Small plants often have one robot doing several jobs. The fitter swaps a gripper for a deburring head about five times a day, and bolting each tool straight to the wrist is slow and loses its position. These plants don't want to pay for a powered changer or run air to it. They need a manual robotic tool changer: one half stays on the wrist, the other on the tool.

It is sold from dealers' shelves, so it must fit standard wrists and existing tool brackets without advice or fitting work, and worn parts must be replaceable. It works indoors in dry air with dust and oil mist, at 5 to 45 °C. A tool may arrive 20 °C warmer than the wrist. It is a middle-priced product; cost matters, but not before accuracy.

The maker has a general machine shop with lathes, mills, grinders, sheet-metal work and an assembly bench. Outside firms supply castings, mouldings, heat treatment, coatings and standard parts.

| Need | Target or limit |
|---|---|
| Yearly volume | 300 |
| Payload | 16 kg |
| Bending, any direction | 25 N m |
| Torsion | 45 N m |
| Sideways return of the tool face | within 0.05 mm |
| Diameter; height above the wrist face | 135 mm; 50 mm |
| Mass, both halves | 1.25 kg |
| Change, tool supported | under 1 minute, one hand tool, no loose parts |
| Assembly | fits one way round only |
| Wrist | ISO 9409-1-100-6-M8: 63 H7 bore, 8 mm dowel on the bolt circle |
| User's housing | four M8 screws on the same circle, 45° from the dowel |
| Tool bracket | foot 40 × 20 mm, parallel to the wrist's axis; three M6 screws in a row at mid-height, 12.7 mm apart |

**Design reasoning**

## What the joint has to carry

A 16 kg tool weighs 157 N, or 314 N with 1 g of acceleration on top. At 314 N, the 25 N m limit is reached 80 mm from the wrist's axis, so the tool face should lie close in. I put it 50 mm out. There, 45 N m of torsion equals a side push of 900 N.

The return of 0.05 mm has to survive daily use, dust and a warm tool. That calls for hard locating surfaces, kept separate from the surfaces that clamp.

## A block in a slot

The bracket's foot is only 40 mm wide, so the tool half needn't be a full flange.

| Layout | At the brief's limits | Result |
|---|---|---|
| Two full round flanges, central lock | 122 mm wide, 22 mm tool plate and 16 mm wrist plate in aluminium: about 1.2 kg before lock and locators | No mass left; the tool plate covers the housing's screws |
| Dovetail slide with a clamped gib | The tool must travel its whole length sideways | Needs an end stop, and the sliding flanks also locate, so wear goes into accuracy |
| Slotted disc, block lowered in | About 1.1 kg; lifts straight off | Chosen |

The disc is 122 mm across. This leaves 4 mm outside the 14 mm bolt counterbores on the 100 mm circle. A slot 48 mm wide and 16 mm deep leaves two cheeks, which carry the housing's M8 threads. The block is 100 × 45 × 22 mm. Its 1.5 mm of room on each side guides the hand; the cheeks don't locate it.

The block passes over four of the wrist bolts. Their counterbores therefore go 8.5 mm below the slot's floor, and the 8 mm heads lie 0.5 mm under it. Below the heads 7.5 mm of aluminium remains. The height is 16 (floor) + 22 (block) + 2.5 (washers) + 4 (screw head) = 44.5 mm.

## One screw, four pads

Four corner screws would mean four times the turning, and one could be forgotten. A cam lever adds pieces, and its clamp force falls as it wears. One central M4 screw of class 12.9, tightened to 5 N m, gives about 6 kN (5 N m / (0.2 × 4 mm) = 6.25 kN, less the drag of its locking thread). That is 6000 / 8.78 mm² = 680 MPa in the thread, against a yield of about 1100.

A flat underside would bear mostly near the screw, where friction has little lever. The block therefore stands on four corner pads 0.3 mm high, at a mean radius of 42 mm. At a friction of 0.2 they hold up to 6 kN × 0.2 × 42 mm = 50 N m. The block bows by about 0.02 mm, so its middle stays clear of the floor.

That margin over 45 N m is thin: the bow gathers the pressure at the pads' inner edges, which may use it up, and at a friction of 0.15 it is gone. The locators are therefore sized to carry the load alone.

## Two balls instead of two dowels

A cylindrical dowel with 0.01 mm of play over 8 mm of length binds at 0.07° of tilt, and nobody lifts a 16 kg tool that straight. I use ball-shaped locators, which come out at a tilt.

The first is an 8 mm ball in a hardened bush, 11.5 mm from the axis toward the tool. The second sits 51.5 mm from it, under the block's far end. A second bush would have to match that pitch within the play, yet a tool 20 °C warmer grows by 51.5 × 23×10⁻⁶ × 20 = 0.024 mm. So the second ball runs between the flanks of a fork that is open along the slot.

Without friction, the worst loads are:

- Locating ball: 900 N × 90 / 51.5 = 1.57 kN, from a side push at the tool face.
- Index ball: 45 N m / 51.5 mm = 0.87 kN, from pure torsion.

On a flat flank a 16 mm ball sees (6FE*²/π³R²)^⅓ = 3300 MPa, with E* = 115 GPa. Steel of 60 HRC bears about 4200 at rest. An 8 mm ball would see 5200, so the index ball is 16 mm.

Play at the locating ball counts 90 / 51.5 = 1.75 times at the tool face, and play at the index ball 0.75 times. With every size at its limit, 1.75 × 0.016 + 0.75 × 0.025 = 0.047 mm.

A tool 20 °C warmer also swells the balls. The index ball grows by 16 × 12×10⁻⁶ × 20 = 0.0038 mm, too much for a least play of 0.003 mm, so it has 0.005 to 0.025 mm. The locating ball grows by 0.0019 mm and has at least 0.004 mm. Each ball is gauged at a narrow land, whose corners stand out at a tilt. A land of 0.2 mm would add 0.2² / (2 × 8) = 0.0025 mm to the locating ball's growth, together more than its least play. The lands are therefore 0.1 mm wide, which adds 0.0006 mm there and 0.0003 mm at the index ball.

Five more pins, identical to the locating one, enter 8.3 mm holes with 0.15 mm of room a side. They lead the block in and share the shear of a crash. The six stand on two triangles, on 28 and 23 mm circles, so a reversed block stands on its pin tips. The thread insert is sunk 1.5 mm, just out of the screw's reach in that position.

## Pieces and processes

At 300 a year no mould or die pays, and nearly every face needs machining anyway. A steel disc would weigh 260 cm³ × 7.85 g/cm³ = 2.0 kg; in aluminium it is 0.7 kg.

| Piece | Material | Process | What that asks of the shape |
|---|---|---|---|
| Disc | aluminium 6061-T6 | turned, milled, anodised | counterbores cut before the slot, which breaks into them |
| Block | aluminium 6061-T6 | milled, anodised | pads and all pin bores in one set-up |
| Pin, 6 | bearing steel 100Cr6 | turned, hardened, ground | relief under the head for the wheel |
| Index pin | bearing steel 100Cr6 | turned, hardened, ground | round all over, so no clocking |
| Index fork | tool steel O1 | milled, hardened, ground | only flanks and sides ground |
| Locating bush, 8 × 12 × 10 | hardened steel | bought | bonded, as a press fit would close its bore |
| Thread insert, M4 in M6 × 0.75 | stainless steel 303 | bought | locked by keys |
| Lock screw M4 × 35 | steel, class 12.9 | bought | |
| Penny washer 25 × 1.5 | mild steel | bought | spreads the clamp and overlaps all six pin heads |
| Conical spring washer M4 | spring steel | bought | keeps some preload through settling and cold |
| Retainer 8 × 0.8 | nylon PA6 | bought | keeps the screw on the block |

There are no cables, hoses or sensors. The tool's own lines run outside the disc.

## Building, changing and repair

1. Screw the insert into the disc and drive its keys.
2. Bond bush and fork, and let them cure under a master block that lines them up with the slot.
3. Press six pins into the block from above and the index pin from below.
4. Pass the screw through both washers and the block, and push the retainer onto its thread from below.
5. Lower the block and tighten to 5 N m.

To reach the wrist bolts, take the block off first. In a change the screw lets go in its thirteenth turn (9 mm / 0.7 mm). The retainer lets it draw back 10.5 mm, until its tip is level with the pads, and keeps it from coming out of the block. A puller can hook behind a worn bush, because the hole below it is 10 mm wide. The fork has no such grip. Both bonds must be loosened by heat, and the new pieces must cure under a master block again.

## Check against the brief

| Target | Verdict |
|---|---|
| 16 kg | To be tested with the bending; with 1 g of acceleration on top it stays within 25 N m only while the centre of mass is within 80 mm of the seat's centre, about 30 mm beyond the tool face |
| 25 N m bending | To be tested; the seat should start to open at about 65 N m across the block, its weaker direction |
| 45 N m torsion | Carried by the balls even without friction; holding it without movement is to be tested, as it needs a friction near 0.2. Oil mist may bring 0.15, which holds only 38 N m, so the pads need a face with more grip |
| 0.05 mm return | Met at the tool face when new: 0.047 mm at the worst sizes. That leaves 0.003 mm for wear, so the life of bush and balls must be tested before release, and a limit set for renewing them. Farther out the angle adds up to 0.80 mm per metre |
| 135 mm; 50 mm | Met so far: 122 mm; 44.5 mm; to be checked again with the catch asked for below |
| 1.25 kg | Met so far: about 1.1 kg, without that catch |
| Change in under a minute, one tool, no loose parts | Time to be tested; one torque key with a 3 mm hex bit, and screw and washers stay on the block |
| One way round | Met: on a reversed block the pin tips reach 2.5 + 2.5 = 5.0 mm from the holes' centres, and the mouths' radius is 4.65 mm at the five 8.3 mm holes and 4.5 mm at the bush |
| Wrist, housing, bracket | Met: 62.98 h7 pilot, 8 H7 dowel hole and four M8 threads on the 100 mm circle, three M6 threads 12.7 mm apart; the foot clears the slot's floor by 1 mm |
| 5 to 45 °C, dust and oil mist | To be tested; pads must be wiped, and the bare steel locators kept oiled |
| Tool 20 °C warmer | Met: the fork leaves the pitch free, and at the tightest sizes the index ball takes up 0.0038 + 0.0003 = 0.0041 mm of its 0.005 mm of play, and the locating ball 0.0019 + 0.0006 = 0.0025 mm of its 0.004 mm. Along the slot the tool face shifts 38.5 × 23×10⁻⁶ × 20 = 0.018 mm, or 0.034 mm with the play |
| Worn parts replaceable | Met for insert and the six pins, which press out from below; not shown for bush and fork, whose spares need a master block that the user can get; removing the fork and the index pin, which sits in a blind bore, to be tested |
| 300 a year, middle price | Not costed; every further tool needs seven ground pins, and the cost of both halves must be worked out before release |

Two more weak spots remain. There is no second catch, so the tool must be supported before the screw is undone. The insert's locking thread wears with use, and must be renewed once the screw turns by finger. Such threads are commonly proved for only about 15 fittings, three days' work here, so the screw must get a lock made for daily use.

Either way 16 kg can fall on the fitter, so before release the disc must get a catch that holds the tool with the screw out and opens only to a separate movement of the hand. It must fit into the 0.15 kg that is left, stay within 135 mm across and 50 mm high, clear the user's housing, and have held a full load without the screw. The model below doesn't have this catch yet, and until it does, safety against a falling tool is missed.

design.py (build123d, millimetres) builds the pieces and their assembly, and ends with product, the parts list, where each made piece names the folder of its shop programs. Its other words: bodies: what moves as one, the first standing still; joins: how the copies of a body hold; joints: a tree, each at 0 in the pose drawn; stops: copies that meet at the end of a range; followers: pushed along until they touch; order: each copy with the way it comes from, and how far; show: about six seconds of the product at work; stands: false if it is held, hung or bolted down; mounted: what a wall, door or bench holds; comes_out: pulls right out; part_of: the larger machine; carries: the load of its use; yearly: how many are made in a year; spec: the ratings, loads, sizes and flows of such a product; tools: tool points with their payload; tolerances: datums, sizes and fits that matter, by piece.

FILE: design.py
"""Manual robot tool changer: a slotted disc on the wrist, and a pinned tool block that one screw holds in the slot."""

from math import cos, isclose, radians, sin, sqrt, tan

from build123d import *


EDGE_BREAK = 0.4
DEBURR = 0.2
LEAD_IN = 0.5
PRESS_LEAD = 0.3  # at the mouths of pressed and bonded seats
DRILL_POINT = 140  # included angle at the bottom of blind holes
ON_BASE = (Align.CENTER, Align.CENTER, Align.MIN)
UNDERSIDE = Rot(Y=180)  # every hole pattern is symmetric about the slot's centre line

# Disc
DISC_D = 122
DISC_T = 32
SLOT_W = 48
SLOT_DEPTH = 16
CHEEK_L = 107  # over the tips
TIP_R = 6
CHEEK_ROOT_R = 0.5

# Robot face: ISO 9409-1-100-6-M8
BOLT_CIRCLE = 100
BOLT_COUNT = 6
BOLT_HOLE_D = 9
BOLT_SEAT_D = 14
BOLT_SEAT_DEPTH = 24.5  # M8 heads lie below the slot's floor
DOWEL_D = 8  # H7
PILOT_D = 63 - 0.02  # slides into the wrist's 63 H7 bore
PILOT_H = 5
PILOT_LEAD = 1

# Housing face: M8 on the bolt circle
HOUSING_COUNT = 4
HOUSING_ANGLE = 45
HOUSING_THREAD = 8
HOUSING_PITCH = 1.25
HOUSING_CORE_D = 6.8
HOUSING_MOUTH_D = 8.4
HOUSING_THREAD_DEPTH = 16
HOUSING_CORE_DEPTH = 20

# Block; the mill also breaks its upright edges, which are drawn sharp
BLOCK_L = 100
BLOCK_W = 45
BLOCK_H = 22
SCREW_HOLE_D = 4.5

# The block seats on four corner pads, where the screw's clamp holds about 45 N m by friction and 65 N m against tipping
PAD_X = 14  # from the middle to the pads' inner edges
PAD_Y = 30
PAD_H = 0.3

# Tool face: M6 in the block's near end; the far end is plain
TOOL_COUNT = 3
TOOL_SPACING = 12.7
TOOL_THREAD = 6
TOOL_PITCH = 1
TOOL_CORE_D = 5
TOOL_MOUTH_D = 7.2
TOOL_THREAD_DEPTH = 12
TOOL_CORE_DEPTH = 16

# Both locators are balls: they enter and leave at a tilt without jamming
BALL_DEPTH = 3  # of their centres below the slot's floor
BALL_PLAY = 0.01  # in the bush
INDEX_PLAY = 0.012  # in the fork; the tool face returns within 0.027, or 0.047 with every size at its limit
BALL_LAND = 0.1  # the band at which a ball is gauged; its diagonal stays within the least play, on a warm tool too
BALL_BAND = 0.006  # of the ground diameters

# Locating bush for the inner pin on the slot's centre line; bonded, as a press fit would close its bore
BUSH_BORE = 8  # H5
BUSH_D = 12  # js5
BUSH_L = 10
BUSH_SEAT_D = BUSH_D + 0.03  # H7, with room for retaining compound
BUSH_RELIEF_D = 10  # a puller hooks in behind a worn bush
BUSH_SINK = 0.5

# Pins: two triangles of unlike size, so that the block fits one way round only
# One centres the block in the bush; the other five lead it in, key it and share the shear of a crash
PINS_PER_CIRCLE = 3
OUTER_PIN_CIRCLE = 28
INNER_PIN_CIRCLE = 23
PIN_L = 31  # stands 9 out of the block
PIN_HEAD_D = 11.4
PIN_HEAD_H = 8
PIN_SEAT_D = 11.7
PIN_SINK = 0.1  # the washer bears on the block, and stops a pin that works loose
PIN_BORE_D = 8  # H6
PIN_SHANK_D = PIN_BORE_D + 0.025  # h5: 0.01 to 0.025 tight
PIN_SHANK_L = 13
PIN_RAMP_L = 1  # leads the shank into its bore
PIN_NECK_D = 7.3  # clears the bush at a tilt of 10 degrees
PIN_BALL_D = BUSH_BORE - BALL_PLAY  # 0.004 to 0.016 of play
PIN_TAPER = 15  # a side, from the ball to the tip
PIN_RELIEF_D = 6.8  # the wheel's run-out under the head
PIN_RELIEF_W = 2
PIN_RELIEF_R = 0.5
PIN_HOLE_D = 8.3  # the five keying pins run free
PIN_HOLE_DEPTH = 12

# Index fork, bonded into the floor under the block's far end: its flanks take the torque and leave the pitch free
INDEX_Y = 40
FORK_W = 26  # across the slot
FORK_L = 18
FORK_H = 10
FORK_CORNER_R = 4
FORK_GAP = 16  # ground
FORK_GAP_DEPTH = 6.5
FORK_ROOT_R = 1
FORK_LEAD = 1
FORK_BOND = 0.05  # on each ground side
FORK_END_ROOM = 0.25  # at each end, which stays as hardened
FORK_SEAT_R = 3.5  # the pocket's corners clear the fork's, which keep some grinding stock
FORK_SINK = 0.5

# Index pin: round all over, so it needs no clocking; its shank is pressed in like the other pins'
INDEX_BALL_D = FORK_GAP - INDEX_PLAY  # 0.005 to 0.025 of play; a tool 20 degrees warmer takes up 0.004
INDEX_TIP = 3.5  # beyond the ball's centre
INDEX_SHANK_L = 12
INDEX_BORE_DEPTH = 14

# Key-locking thread insert, M4 in M6 x 0.75; its self-locking thread keeps a slack screw from running out; keys left off
INSERT_THREAD = 6
INSERT_PITCH = 0.75
INSERT_L = 8
INSERT_SINK = 1.5  # the screw can't reach it while the block stands on its pins the wrong way round
INSERT_CORE_D = 5.3
INSERT_MOUTH_D = 8
INSERT_THREAD_DEPTH = 11.5

# Lock screw ISO 4762 M4 x 35, on a DIN 6796 spring washer and a penny washer
# Class 12.9, tightened to 5 N m for a preload of 6 kN
SCREW_D = 4
SCREW_PITCH = 0.7
SCREW_L = 35
SCREW_HEAD_D = 7
SCREW_HEAD_H = 4
SCREW_KEY = 3
SCREW_KEY_DEPTH = 2.2
SCREW_KEY_MOUTH_D = 3.8
SCREW_CONE_D = 2.8
WASHER_D = 9
WASHER_BORE = 4.3
WASHER_T = 1  # pressed flat by the screw; 1.3 high when free
PENNY_D = 25
PENNY_BORE = 5.3
PENNY_T = 1.5
WASHER_EDGE_R = 0.3  # the punch rolls one edge of each washer over

# A retaining washer grips the screw's thread inside the block, and keeps screw and washers on the tool half
RETAINER_D = 8
RETAINER_BORE = SCREW_D - 0.1  # 3.3 when free: its lips lie down in the thread
RETAINER_T = 0.8
RETAINER_GAP = 0.7  # above the slot's floor when the screw is tight
RETAINER_ROOM_D = 8.5

# Travel by hand
RELEASE_TURNS = 15  # the thread lets go in the thirteenth
LIFT = 42  # the pins stand well clear of the cheeks

PAYLOAD_KG = 16
BENDING_NM = 25
TORSION_NM = 45

# Heights above the pilot's end, and sizes of seats
FACE_Z = PILOT_H + DISC_T
FLOOR_Z = FACE_Z - SLOT_DEPTH
BLOCK_TOP_Z = FLOOR_Z + BLOCK_H
SCREW_Z = BLOCK_TOP_Z + PENNY_T + WASHER_T
BUSH_SEAT_DEPTH = BUSH_L + BUSH_SINK
FORK_SEAT_W = FORK_W + 2 * FORK_BOND
FORK_SEAT_L = FORK_L + 2 * FORK_END_ROOM
FORK_SEAT_DEPTH = FORK_H + FORK_SINK
PIN_SEAT_DEPTH = PIN_HEAD_H + PIN_SINK
RETAINER_ROOM_H = RETAINER_GAP + RETAINER_T + RELEASE_TURNS * SCREW_PITCH

# The balls' centres, from the pin's face and from the index pin's shoulder
PIN_BALL_Z = PIN_SINK - BLOCK_H - BALL_DEPTH
INDEX_BALL_Z = -PAD_H - BALL_DEPTH


def circle_points(diameter, count, start=0):
    """Evenly spaced (x, y) on a circle about the axis."""
    spots = [Vector(diameter / 2, 0).rotate(Axis.Z, start + 360 * k / count) for k in range(count)]
    return [(spot.X, spot.Y) for spot in spots]


BOLTS = circle_points(BOLT_CIRCLE, BOLT_COUNT)
HOUSING_HOLES = circle_points(BOLT_CIRCLE, HOUSING_COUNT, HOUSING_ANGLE)
DOWEL = (0, -BOLT_CIRCLE / 2)
OUTER_PINS = circle_points(OUTER_PIN_CIRCLE, PINS_PER_CIRCLE, 90)
INNER_PINS = circle_points(INNER_PIN_CIRCLE, PINS_PER_CIRCLE, 270)
LOCATING_PIN = INNER_PINS[0]
KEYING_PINS = OUTER_PINS + INNER_PINS[1:]
PINS = [LOCATING_PIN, *KEYING_PINS]
INDEX = (0, INDEX_Y)
TOOL_HOLES = [(k - (TOOL_COUNT - 1) / 2) * TOOL_SPACING for k in range(TOOL_COUNT)]


def point_length(d):
    """The length of a drill's point."""
    return d / 2 / tan(radians(DRILL_POINT / 2))


def drilled(d, depth):
    """The room of a blind hole below z = 0: full diameter to depth, then the drill's point."""
    with BuildPart() as hole:
        with BuildSketch(Plane.XZ) as section:
            Polygon((0, 0), (0, -depth - point_length(d)), (d / 2, -depth), (d / 2, 0), align=None)
        revolve(section.sketch, Axis.Z)
    return hole.part


def chamfered_hole(d, edge, depth=None):
    """A flat-bottomed or through hole with a 45 degree mouth."""
    CounterSinkHole(d / 2, d / 2 + edge, depth, counter_sink_angle=90)


def tapped_hole(thread, mouth_d, depth, core_d, core_depth):
    chamfered_hole(thread, (mouth_d - thread) / 2, depth)
    add(drilled(core_d, core_depth), mode=Mode.SUBTRACT)


def pin_nose(stock=0):
    """(r, z) of the pin's tip, of the taper's end on the ball, and of the ball's end on the neck."""
    ball, neck, taper = PIN_BALL_D / 2 + stock, PIN_NECK_D / 2 + stock, radians(PIN_TAPER)
    r, z = ball * cos(taper), PIN_BALL_Z - ball * sin(taper)
    return (r - (z + PIN_L) * tan(taper), -PIN_L), (r, z), (neck, PIN_BALL_Z + sqrt(ball ** 2 - neck ** 2))


def index_ball(stock=0):
    """(r, z) of the index ball's rims, at the shoulder and at the tip."""
    ball = INDEX_BALL_D / 2 + stock
    return [(sqrt(ball ** 2 - (z - INDEX_BALL_Z) ** 2), z) for z in (0, INDEX_BALL_Z - INDEX_TIP)]


def ball_outline(d, centre, low, high):
    """Two arcs and the gauging land between them, from the point low up to the point high."""
    land = [(d / 2, centre + side * BALL_LAND / 2) for side in (-1, 1)]
    with BuildLine() as outline:
        RadiusArc(low, land[0], -d / 2)
        Line(*land)
        RadiusArc(land[1], high, -d / 2)
    return outline.line


def make_disc():
    """Robot half; the pilot's end lies on z = 0, the slot runs along y."""
    with BuildPart() as disc:
        # The slot's floor and a cheek on each side, with round tips and roots
        with BuildSketch(Plane.XY.offset(PILOT_H)):
            Rectangle(2 * DISC_D, 2 * DISC_D)
        extrude(amount=FLOOR_Z - PILOT_H)
        with BuildSketch(Plane.XY.offset(FLOOR_Z)):
            with GridLocations(SLOT_W + DISC_D / 2, 0, 2, 1):
                RectangleRounded(DISC_D / 2, CHEEK_L, TIP_R)
        extrude(amount=SLOT_DEPTH)
        fillet(disc.edges(Select.LAST).group_by(Axis.Z)[0], CHEEK_ROOT_R)

        # Rim and pilot
        Cylinder(DISC_D / 2, FACE_Z, align=ON_BASE, mode=Mode.INTERSECT)
        levels = disc.edges().group_by(Axis.Z)
        chamfer(levels[0] + levels[-1], EDGE_BREAK)
        Cylinder(PILOT_D / 2, PILOT_H, align=ON_BASE)
        chamfer(disc.edges().sort_by(Axis.Z)[0], PILOT_LEAD)

        # Wrist bolts and housing screws
        with Locations(Plane.XY.offset(FACE_Z)):
            with Locations(*BOLTS):
                chamfered_hole(BOLT_SEAT_D, EDGE_BREAK, BOLT_SEAT_DEPTH)
                Hole(BOLT_HOLE_D / 2)
            with Locations(*HOUSING_HOLES):
                tapped_hole(HOUSING_THREAD, HOUSING_MOUTH_D, HOUSING_THREAD_DEPTH, HOUSING_CORE_D, HOUSING_CORE_DEPTH)

        # Slot's floor: the insert's thread, dowel hole, pin holes and bush seat
        with Locations(Plane.XY.offset(FLOOR_Z)):
            chamfered_hole(INSERT_THREAD, (INSERT_MOUTH_D - INSERT_THREAD) / 2, INSERT_THREAD_DEPTH)
            Hole(INSERT_CORE_D / 2)
            with Locations(DOWEL):
                chamfered_hole(DOWEL_D, DEBURR)
            with Locations(*KEYING_PINS):
                add(drilled(PIN_HOLE_D, PIN_HOLE_DEPTH), mode=Mode.SUBTRACT)
                chamfered_hole(PIN_HOLE_D, LEAD_IN, PIN_HOLE_DEPTH)
            with Locations(LOCATING_PIN):
                add(drilled(BUSH_RELIEF_D, PIN_HOLE_DEPTH), mode=Mode.SUBTRACT)
                chamfered_hole(BUSH_SEAT_D, PRESS_LEAD, BUSH_SEAT_DEPTH)

        # The fork's pocket
        with BuildSketch(Plane.XY.offset(FLOOR_Z)), Locations(INDEX):
            RectangleRounded(FORK_SEAT_W, FORK_SEAT_L, FORK_SEAT_R)
        extrude(amount=-FORK_SEAT_DEPTH, mode=Mode.SUBTRACT)
        chamfer(disc.edges(Select.LAST).group_by(Axis.Z)[-1], PRESS_LEAD)

        # Robot side: lead-ins and broken edges
        with Locations(Pos(Z=PILOT_H) * UNDERSIDE):
            with Locations(*BOLTS):
                chamfered_hole(BOLT_HOLE_D, LEAD_IN)
            with Locations(DOWEL):
                chamfered_hole(DOWEL_D, LEAD_IN)
        with Locations(UNDERSIDE):
            chamfered_hole(INSERT_CORE_D, LEAD_IN)
    return disc.part


def make_block():
    """Tool half; its pads lie on z = 0, its tool face looks toward -y."""
    with BuildPart() as block:
        Box(BLOCK_W, BLOCK_L, BLOCK_H, align=ON_BASE)
        levels = block.edges().group_by(Axis.Z)
        chamfer(levels[0] + levels[-1], EDGE_BREAK)

        # The lock screw's hole, and the pin bores under the seats of the heads
        with Locations(Plane.XY.offset(BLOCK_H)):
            chamfered_hole(SCREW_HOLE_D, EDGE_BREAK)
            with Locations(*PINS):
                chamfered_hole(PIN_SEAT_D, DEBURR, PIN_SEAT_DEPTH)
        with Locations(Plane.XY.offset(BLOCK_H - PIN_SEAT_DEPTH)), Locations(*PINS):
            chamfered_hole(PIN_BORE_D, PRESS_LEAD)

        # A shallow cross leaves the four pads
        with BuildSketch():
            Rectangle(2 * PAD_X, BLOCK_L)
            Rectangle(BLOCK_W, 2 * PAD_Y)
        extrude(amount=PAD_H, mode=Mode.SUBTRACT)

        # Between the pads: the retainer's room, the mouths of the pin bores, and the index pin's bore
        with Locations(Pos(Z=PAD_H) * UNDERSIDE):
            chamfered_hole(RETAINER_ROOM_D, EDGE_BREAK, RETAINER_ROOM_H - PAD_H)
            with Locations(*PINS):
                chamfered_hole(PIN_BORE_D, PRESS_LEAD)
            with Locations(INDEX):
                add(drilled(PIN_BORE_D, INDEX_BORE_DEPTH), mode=Mode.SUBTRACT)
                chamfered_hole(PIN_BORE_D, PRESS_LEAD, INDEX_BORE_DEPTH)

        # Tool face
        with Locations(Plane.XZ.offset(BLOCK_L / 2)), Locations(*[(x, BLOCK_H / 2) for x in TOOL_HOLES]):
            tapped_hole(TOOL_THREAD, TOOL_MOUTH_D, TOOL_THREAD_DEPTH, TOOL_CORE_D, TOOL_CORE_DEPTH)
    return block.part


def make_pin():
    """Headed pin with a necked ball and a tapered lead; the head's face lies on z = 0, the nose points down."""
    head, relief, shank, neck = PIN_HEAD_D / 2, PIN_RELIEF_D / 2, PIN_SHANK_D / 2, PIN_NECK_D / 2
    relief_z = -PIN_HEAD_H - PIN_RELIEF_W
    ramp_z = -PIN_HEAD_H - PIN_SHANK_L
    tip, ball_start, ball_end = pin_nose()
    with BuildPart() as pin:
        with BuildSketch(Plane.XZ) as section:
            with BuildLine():
                Polyline(
                    ball_end, (neck, ramp_z - PIN_RAMP_L), (shank, ramp_z), (shank, relief_z), (relief, relief_z),
                    (relief, -PIN_HEAD_H), (head, -PIN_HEAD_H), (head, 0), (0, 0), (0, -PIN_L), tip, ball_start,
                )
                add(ball_outline(PIN_BALL_D, PIN_BALL_Z, ball_start, ball_end))
            make_face()
            fillet(section.vertices().filter_by(lambda corner: isclose(corner.X, relief) or isclose(corner.X, neck)), PIN_RELIEF_R)
        revolve(axis=Axis.Z)
        chamfer(pin.edges().filter_by(GeomType.CIRCLE).group_by(SortBy.RADIUS)[-1], DEBURR)
    return pin.part


def make_index_pin():
    """A slice of a ball on a shank; the shoulder lies on z = 0, the ball points down."""
    relief, shank = PIN_RELIEF_D / 2, PIN_SHANK_D / 2
    shoulder, tip = index_ball()
    with BuildPart() as pin:
        with BuildSketch(Plane.XZ) as section:
            with BuildLine():
                Polyline(
                    shoulder, (relief, 0), (relief, PIN_RELIEF_W), (shank, PIN_RELIEF_W), (shank, INDEX_SHANK_L - PIN_RAMP_L),
                    (PIN_NECK_D / 2, INDEX_SHANK_L), (0, INDEX_SHANK_L), (0, tip[1]), tip,
                )
                add(ball_outline(INDEX_BALL_D, INDEX_BALL_Z, tip, shoulder))
            make_face()
            fillet(section.vertices().filter_by(lambda corner: isclose(corner.X, relief)), PIN_RELIEF_R)
        revolve(axis=Axis.Z)
    return pin.part


def make_index_fork():
    """Its underside lies on z = 0, its gap runs along y."""
    with BuildPart() as fork:
        with BuildSketch():
            RectangleRounded(FORK_W, FORK_L, FORK_CORNER_R)
        extrude(amount=FORK_H)
        chamfer(fork.edges().group_by(Axis.Z)[0], LEAD_IN)

        # The gap, with round roots and a lead-in on each flank
        with BuildSketch(Plane.XZ), Locations((0, FORK_H)):
            RectangleRounded(FORK_GAP, 2 * FORK_GAP_DEPTH, FORK_ROOT_R)
            Trapezoid(FORK_GAP + 2 * FORK_LEAD, FORK_LEAD, 45, rotation=180, align=(Align.CENTER, Align.MIN))
        extrude(amount=FORK_L / 2, both=True, mode=Mode.SUBTRACT)
    return fork.part


def make_thread_insert():
    """Its top lies on z = 0."""
    with BuildPart() as insert:
        with BuildSketch():
            Circle(INSERT_THREAD / 2)
        extrude(amount=-INSERT_L)
        chamfer(insert.edges().sort_by(Axis.Z)[0], EDGE_BREAK)
        chamfered_hole(SCREW_D, EDGE_BREAK)
    return insert.part


def make_locating_bush():
    with BuildPart() as bush:
        Cylinder(BUSH_D / 2, BUSH_L, align=ON_BASE)
        chamfer(bush.edges().sort_by(Axis.Z)[0], LEAD_IN)
        with Locations((0, 0, BUSH_L)):
            chamfered_hole(BUSH_BORE, LEAD_IN)
    return bush.part


def make_penny_washer():
    with BuildPart() as washer:
        Cylinder(PENNY_D / 2, PENNY_T, align=ON_BASE)
        fillet(washer.edges().sort_by(Axis.Z)[-1], WASHER_EDGE_R)
        Hole(PENNY_BORE / 2)
    return washer.part


def make_washer():
    with BuildPart() as washer:
        Cylinder(WASHER_D / 2, WASHER_T, align=ON_BASE)
        fillet(washer.edges().sort_by(Axis.Z)[-1], WASHER_EDGE_R)
        Hole(WASHER_BORE / 2)
    return washer.part


def make_retainer():
    with BuildPart() as retainer:
        Cylinder(RETAINER_D / 2, RETAINER_T, align=ON_BASE)
        Hole(RETAINER_BORE / 2)
    return retainer.part


def make_lock_screw():
    with BuildPart() as screw:
        Cylinder(SCREW_HEAD_D / 2, SCREW_HEAD_H, align=ON_BASE)
        chamfer(screw.edges().sort_by(Axis.Z)[-1], EDGE_BREAK)
        with BuildSketch():
            Circle(SCREW_D / 2)
        extrude(amount=-SCREW_L)
        chamfer(screw.edges().sort_by(Axis.Z)[0], LEAD_IN)
        with BuildSketch(Plane.XY.offset(SCREW_HEAD_H)):
            RegularPolygon(SCREW_KEY / 2, 6, major_radius=False, rotation=30)
        extrude(amount=-SCREW_KEY_DEPTH, mode=Mode.SUBTRACT)

        # The socket's countersunk mouth and its coned floor
        with Locations((0, 0, SCREW_HEAD_H)):
            chamfered_hole(SCREW_CONE_D, (SCREW_KEY_MOUTH_D - SCREW_CONE_D) / 2, SCREW_KEY_DEPTH)
            add(drilled(SCREW_CONE_D, SCREW_KEY_DEPTH), mode=Mode.SUBTRACT)
    return screw.part


if __name__ == "__main__":
    pin = make_pin()
    assembly = Compound(children=[
        Location((0, 0, 0)) * make_disc(),  # Disc-1
        Location((0, 0, FLOOR_Z - INSERT_SINK)) * make_thread_insert(),  # Thread insert-1
        Location((*LOCATING_PIN, FLOOR_Z - BUSH_SEAT_DEPTH)) * make_locating_bush(),  # Locating bush-1
        Location((*INDEX, FLOOR_Z - FORK_SEAT_DEPTH)) * make_index_fork(),  # Index fork-1
        Location((0, 0, FLOOR_Z)) * make_block(),  # Block-1
        *[Location((x, y, BLOCK_TOP_Z - PIN_SINK)) * pin for x, y in PINS],  # Pin
        Location((*INDEX, FLOOR_Z + PAD_H)) * make_index_pin(),  # Index pin-1
        Location((0, 0, BLOCK_TOP_Z)) * make_penny_washer(),  # Penny washer-1
        Location((0, 0, BLOCK_TOP_Z + PENNY_T)) * make_washer(),  # Washer-1
        Location((0, 0, SCREW_Z)) * make_lock_screw(),  # Lock screw-1
        Location((0, 0, FLOOR_Z + RETAINER_GAP)) * make_retainer(),  # Retainer-1
    ])

PIN_COPIES = [f"Pin-{k + 1}" for k in range(len(PINS))]
UP, DOWN = [0, 0, 1], [0, 0, -1]
RELEASED = 360 * RELEASE_TURNS  # off its thread, with the retainer at the end of its room
WITHDRAWN = RELEASED + round(360 * LIFT / SCREW_PITCH)  # once free, the screw comes away with the block and needn't turn
TOOL_POINT = [0, -BLOCK_L / 2, FLOOR_Z + BLOCK_H / 2]

product = {
    "name": "Manual robot tool changer",
    "yearly": 300,
    "pieces": {
        "Disc": {"folder": "disc", "material": "aluminium 6061-T6", "finish": "aluminium"},  # clear anodised
        "Block": {"folder": "block", "material": "aluminium 6061-T6", "finish": "aluminium"},  # clear anodised
        "Pin": {"folder": "pin", "material": "bearing steel 100Cr6", "finish": "steel"},
        "Index pin": {"folder": "index_pin", "material": "bearing steel 100Cr6", "finish": "steel"},
        "Index fork": {"folder": "index_fork", "material": "tool steel O1", "finish": "steel"},
        "Thread insert": {
            "bought": "key-locking thread insert, self-locking, M4 in M6 x 0.75, 8 long", "material": "stainless steel 303", "finish": "steel", "grams": 0.9,
            "threads": [{"male": False, "d": SCREW_D, "pitch": SCREW_PITCH, "from": [0, 0, 0], "to": [0, 0, -INSERT_L]},
                        {"male": True, "d": INSERT_THREAD, "pitch": INSERT_PITCH, "from": [0, 0, 0], "to": [0, 0, -INSERT_L]}],
        },
        "Locating bush": {"bought": "hardened locating bush for bonding, 8 H5 x 12 js5 x 10", "material": "hardened steel", "finish": "steel", "grams": 4.8},
        "Penny washer": {"bought": "large or penny washer M5, 25 x 1.5, zinc steel", "material": "mild steel", "finish": "zinc steel", "grams": 5.5},
        "Washer": {"bought": "conical spring washer DIN 6796 M4, 9 x 4.3 x 1", "material": "spring steel", "finish": "steel", "grams": 0.4},
        "Lock screw": {"bought": f"ISO4762 M{SCREW_D}x{SCREW_L}", "finish": "blackened steel"},
        "Retainer": {"bought": "push-on retaining washer for M4 screws, 8 x 0.8, nylon", "material": "PA6", "finish": "white plastic", "grams": 0.04},
    },
    "bodies": {
        "robot half": ["Disc-1", "Thread insert-1", "Locating bush-1", "Index fork-1"],
        "tool half": ["Block-1", *PIN_COPIES, "Index pin-1", "Penny washer-1", "Washer-1"],  # the washers are captive between head and block
        "screw": ["Lock screw-1", "Retainer-1"],
    },
    "joins": [
        ["Locating bush-1", "Disc-1", "glue"],
        ["Index fork-1", "Disc-1", "glue"],
        *[[copy, "Block-1", "press"] for copy in (*PIN_COPIES, "Index pin-1")],
        ["Retainer-1", "Lock screw-1", "press"],
    ],
    "joints": [
        {"name": "lock", "type": "screw", "on": "robot half", "moves": "screw", "at": [0, 0, FLOOR_Z], "axis": UP,
         "pitch": SCREW_PITCH, "range": [0, WITHDRAWN], "comes_out": True},
        {"name": "lift", "type": "slide", "on": "robot half", "moves": "tool half", "at": [0, 0, FLOOR_Z], "axis": UP,
         "range": [0, LIFT], "comes_out": True},
    ],
    # The hand carries the tool once the thread has let go; block and captive screw then leave as one
    "followers": [{"joint": "lift", "between": ["Block-1", "Retainer-1"], "toward": -1}],
    "stops": [
        {"joint": "lift", "at": 0, "between": ["Block-1", "Disc-1"]},
        {"joint": "lock", "at": 0, "between": ["Lock screw-1", "Washer-1"]},
    ],
    "tools": [{"on": "Block-1", "at": TOOL_POINT, "payload_kg": PAYLOAD_KG}],
    "order": [
        {"put": ["Disc-1"]},
        {"put": ["Thread insert-1"], "from": UP, "travel": 30},
        # Bush and fork cure under a master block, which sets them in line with the slot
        {"put": ["Locating bush-1", "Index fork-1"], "from": UP, "travel": 30},
        {"group": "tool block", "steps": [
            {"put": ["Block-1"]},
            {"put": PIN_COPIES, "from": UP, "travel": 35},
            {"put": ["Index pin-1"], "from": DOWN, "travel": 25},
            {"put": ["Penny washer-1"], "from": UP, "travel": 10},
            {"put": ["Washer-1"], "from": UP, "travel": 10},
            {"put": ["Lock screw-1"], "from": UP, "travel": 40},
            {"put": ["Retainer-1"], "from": DOWN, "travel": 15},
        ]},
        {"put": ["@tool block"], "from": UP, "travel": LIFT},
    ],
    "show": [
        {"move": {"lock": RELEASED}, "seconds": 1.7, "steady": True},
        {"move": {"lock": WITHDRAWN}, "seconds": 1.4},
        {"move": {"lock": RELEASED}, "seconds": 1.4},
        {"move": {"lock": 0}, "seconds": 1.7, "steady": True},
    ],
    "part_of": "industrial robot",
    "stands": False,  # held on the wrist by six M8 bolts and a dowel
    "mounted": ["Disc-1"],
    "carries": [{"on": ["Block-1"], "newtons": round(9.81 * PAYLOAD_KG), "way": UP}],  # the tool hangs from a wrist that points down
    "tolerances": {
        "Disc": {
            "general": "ISO 2768-mK",
            "features": [
                {"at": [PILOT_D / 2, 0, PILOT_H / 2], "size": "h7"},
                {"at": [*DOWEL, 2 * PILOT_H], "size": "H7", "position": 0.04},
                {"at": [*LOCATING_PIN, FLOOR_Z - BUSH_L / 2], "size": "H7", "position": 0.04},
                *[{"at": [x, y, FLOOR_Z - PIN_HOLE_DEPTH / 2], "position": 0.1} for x, y in KEYING_PINS],
                *[{"at": [side * FORK_SEAT_W / 2, INDEX_Y, FLOOR_Z - FORK_H / 2], "place": 0.02} for side in (-1, 1)],
            ],
        },
        "Block": {
            "general": "ISO 2768-mK",
            "features": [
                *[{"at": [x, y, INDEX_SHANK_L / 2], "size": "H6", "position": 0.02} for x, y in (LOCATING_PIN, INDEX)],
                *[{"at": [x, y, PIN_SHANK_L / 2], "size": "H6", "position": 0.04} for x, y in KEYING_PINS],
            ],
        },
        # Ball and shank are ground in one holding, so that they run true to each other
        "Pin": {"features": [
            {"at": [PIN_SHANK_D / 2, 0, -PIN_HEAD_H - PIN_SHANK_L / 2], "size": "h5"},
            {"at": [PIN_BALL_D / 2, 0, PIN_BALL_Z], "size": [0, BALL_BAND], "position": 0.01, "ra": 0.2},
        ]},
        "Index pin": {"features": [
            {"at": [PIN_SHANK_D / 2, 0, INDEX_SHANK_L / 2], "size": "h5"},
            {"at": [INDEX_BALL_D / 2, 0, INDEX_BALL_Z], "size": [-BALL_BAND, 0], "position": 0.01, "ra": 0.2},
        ]},
        "Index fork": {"features": [
            *[{"at": [side * FORK_GAP / 2, 0, FORK_SEAT_DEPTH - BALL_DEPTH], "place": 0.0035, "ra": 0.2} for side in (-1, 1)],
            *[{"at": [side * FORK_W / 2, 0, FORK_H / 2], "place": 0.02} for side in (-1, 1)],
        ]},
    },
    "spec": {
        "size": [DISC_D, DISC_D, SCREW_Z + SCREW_HEAD_H],
        "grams": 1100,
        "mates": [["Disc-1", f"PCD {BOLT_CIRCLE}"], ["Disc-1", f"M{HOUSING_THREAD}"], ["Block-1", f"M{TOOL_THREAD}"]],
        "loads": [  # bending along the block and across it, then torsion
            {"on": "Block-1", "newtons": 1000 * BENDING_NM / (BLOCK_L / 2), "way": UP, "at": TOOL_POINT},
            {"on": "Block-1", "newtons": round(1000 * BENDING_NM / (BLOCK_W / 2)), "way": UP, "at": [BLOCK_W / 2, 0, BLOCK_TOP_Z]},
            {"on": "Block-1", "newtons": 1000 * TORSION_NM / (BLOCK_L / 2), "way": [1, 0, 0], "at": TOOL_POINT},
        ],
    },
}
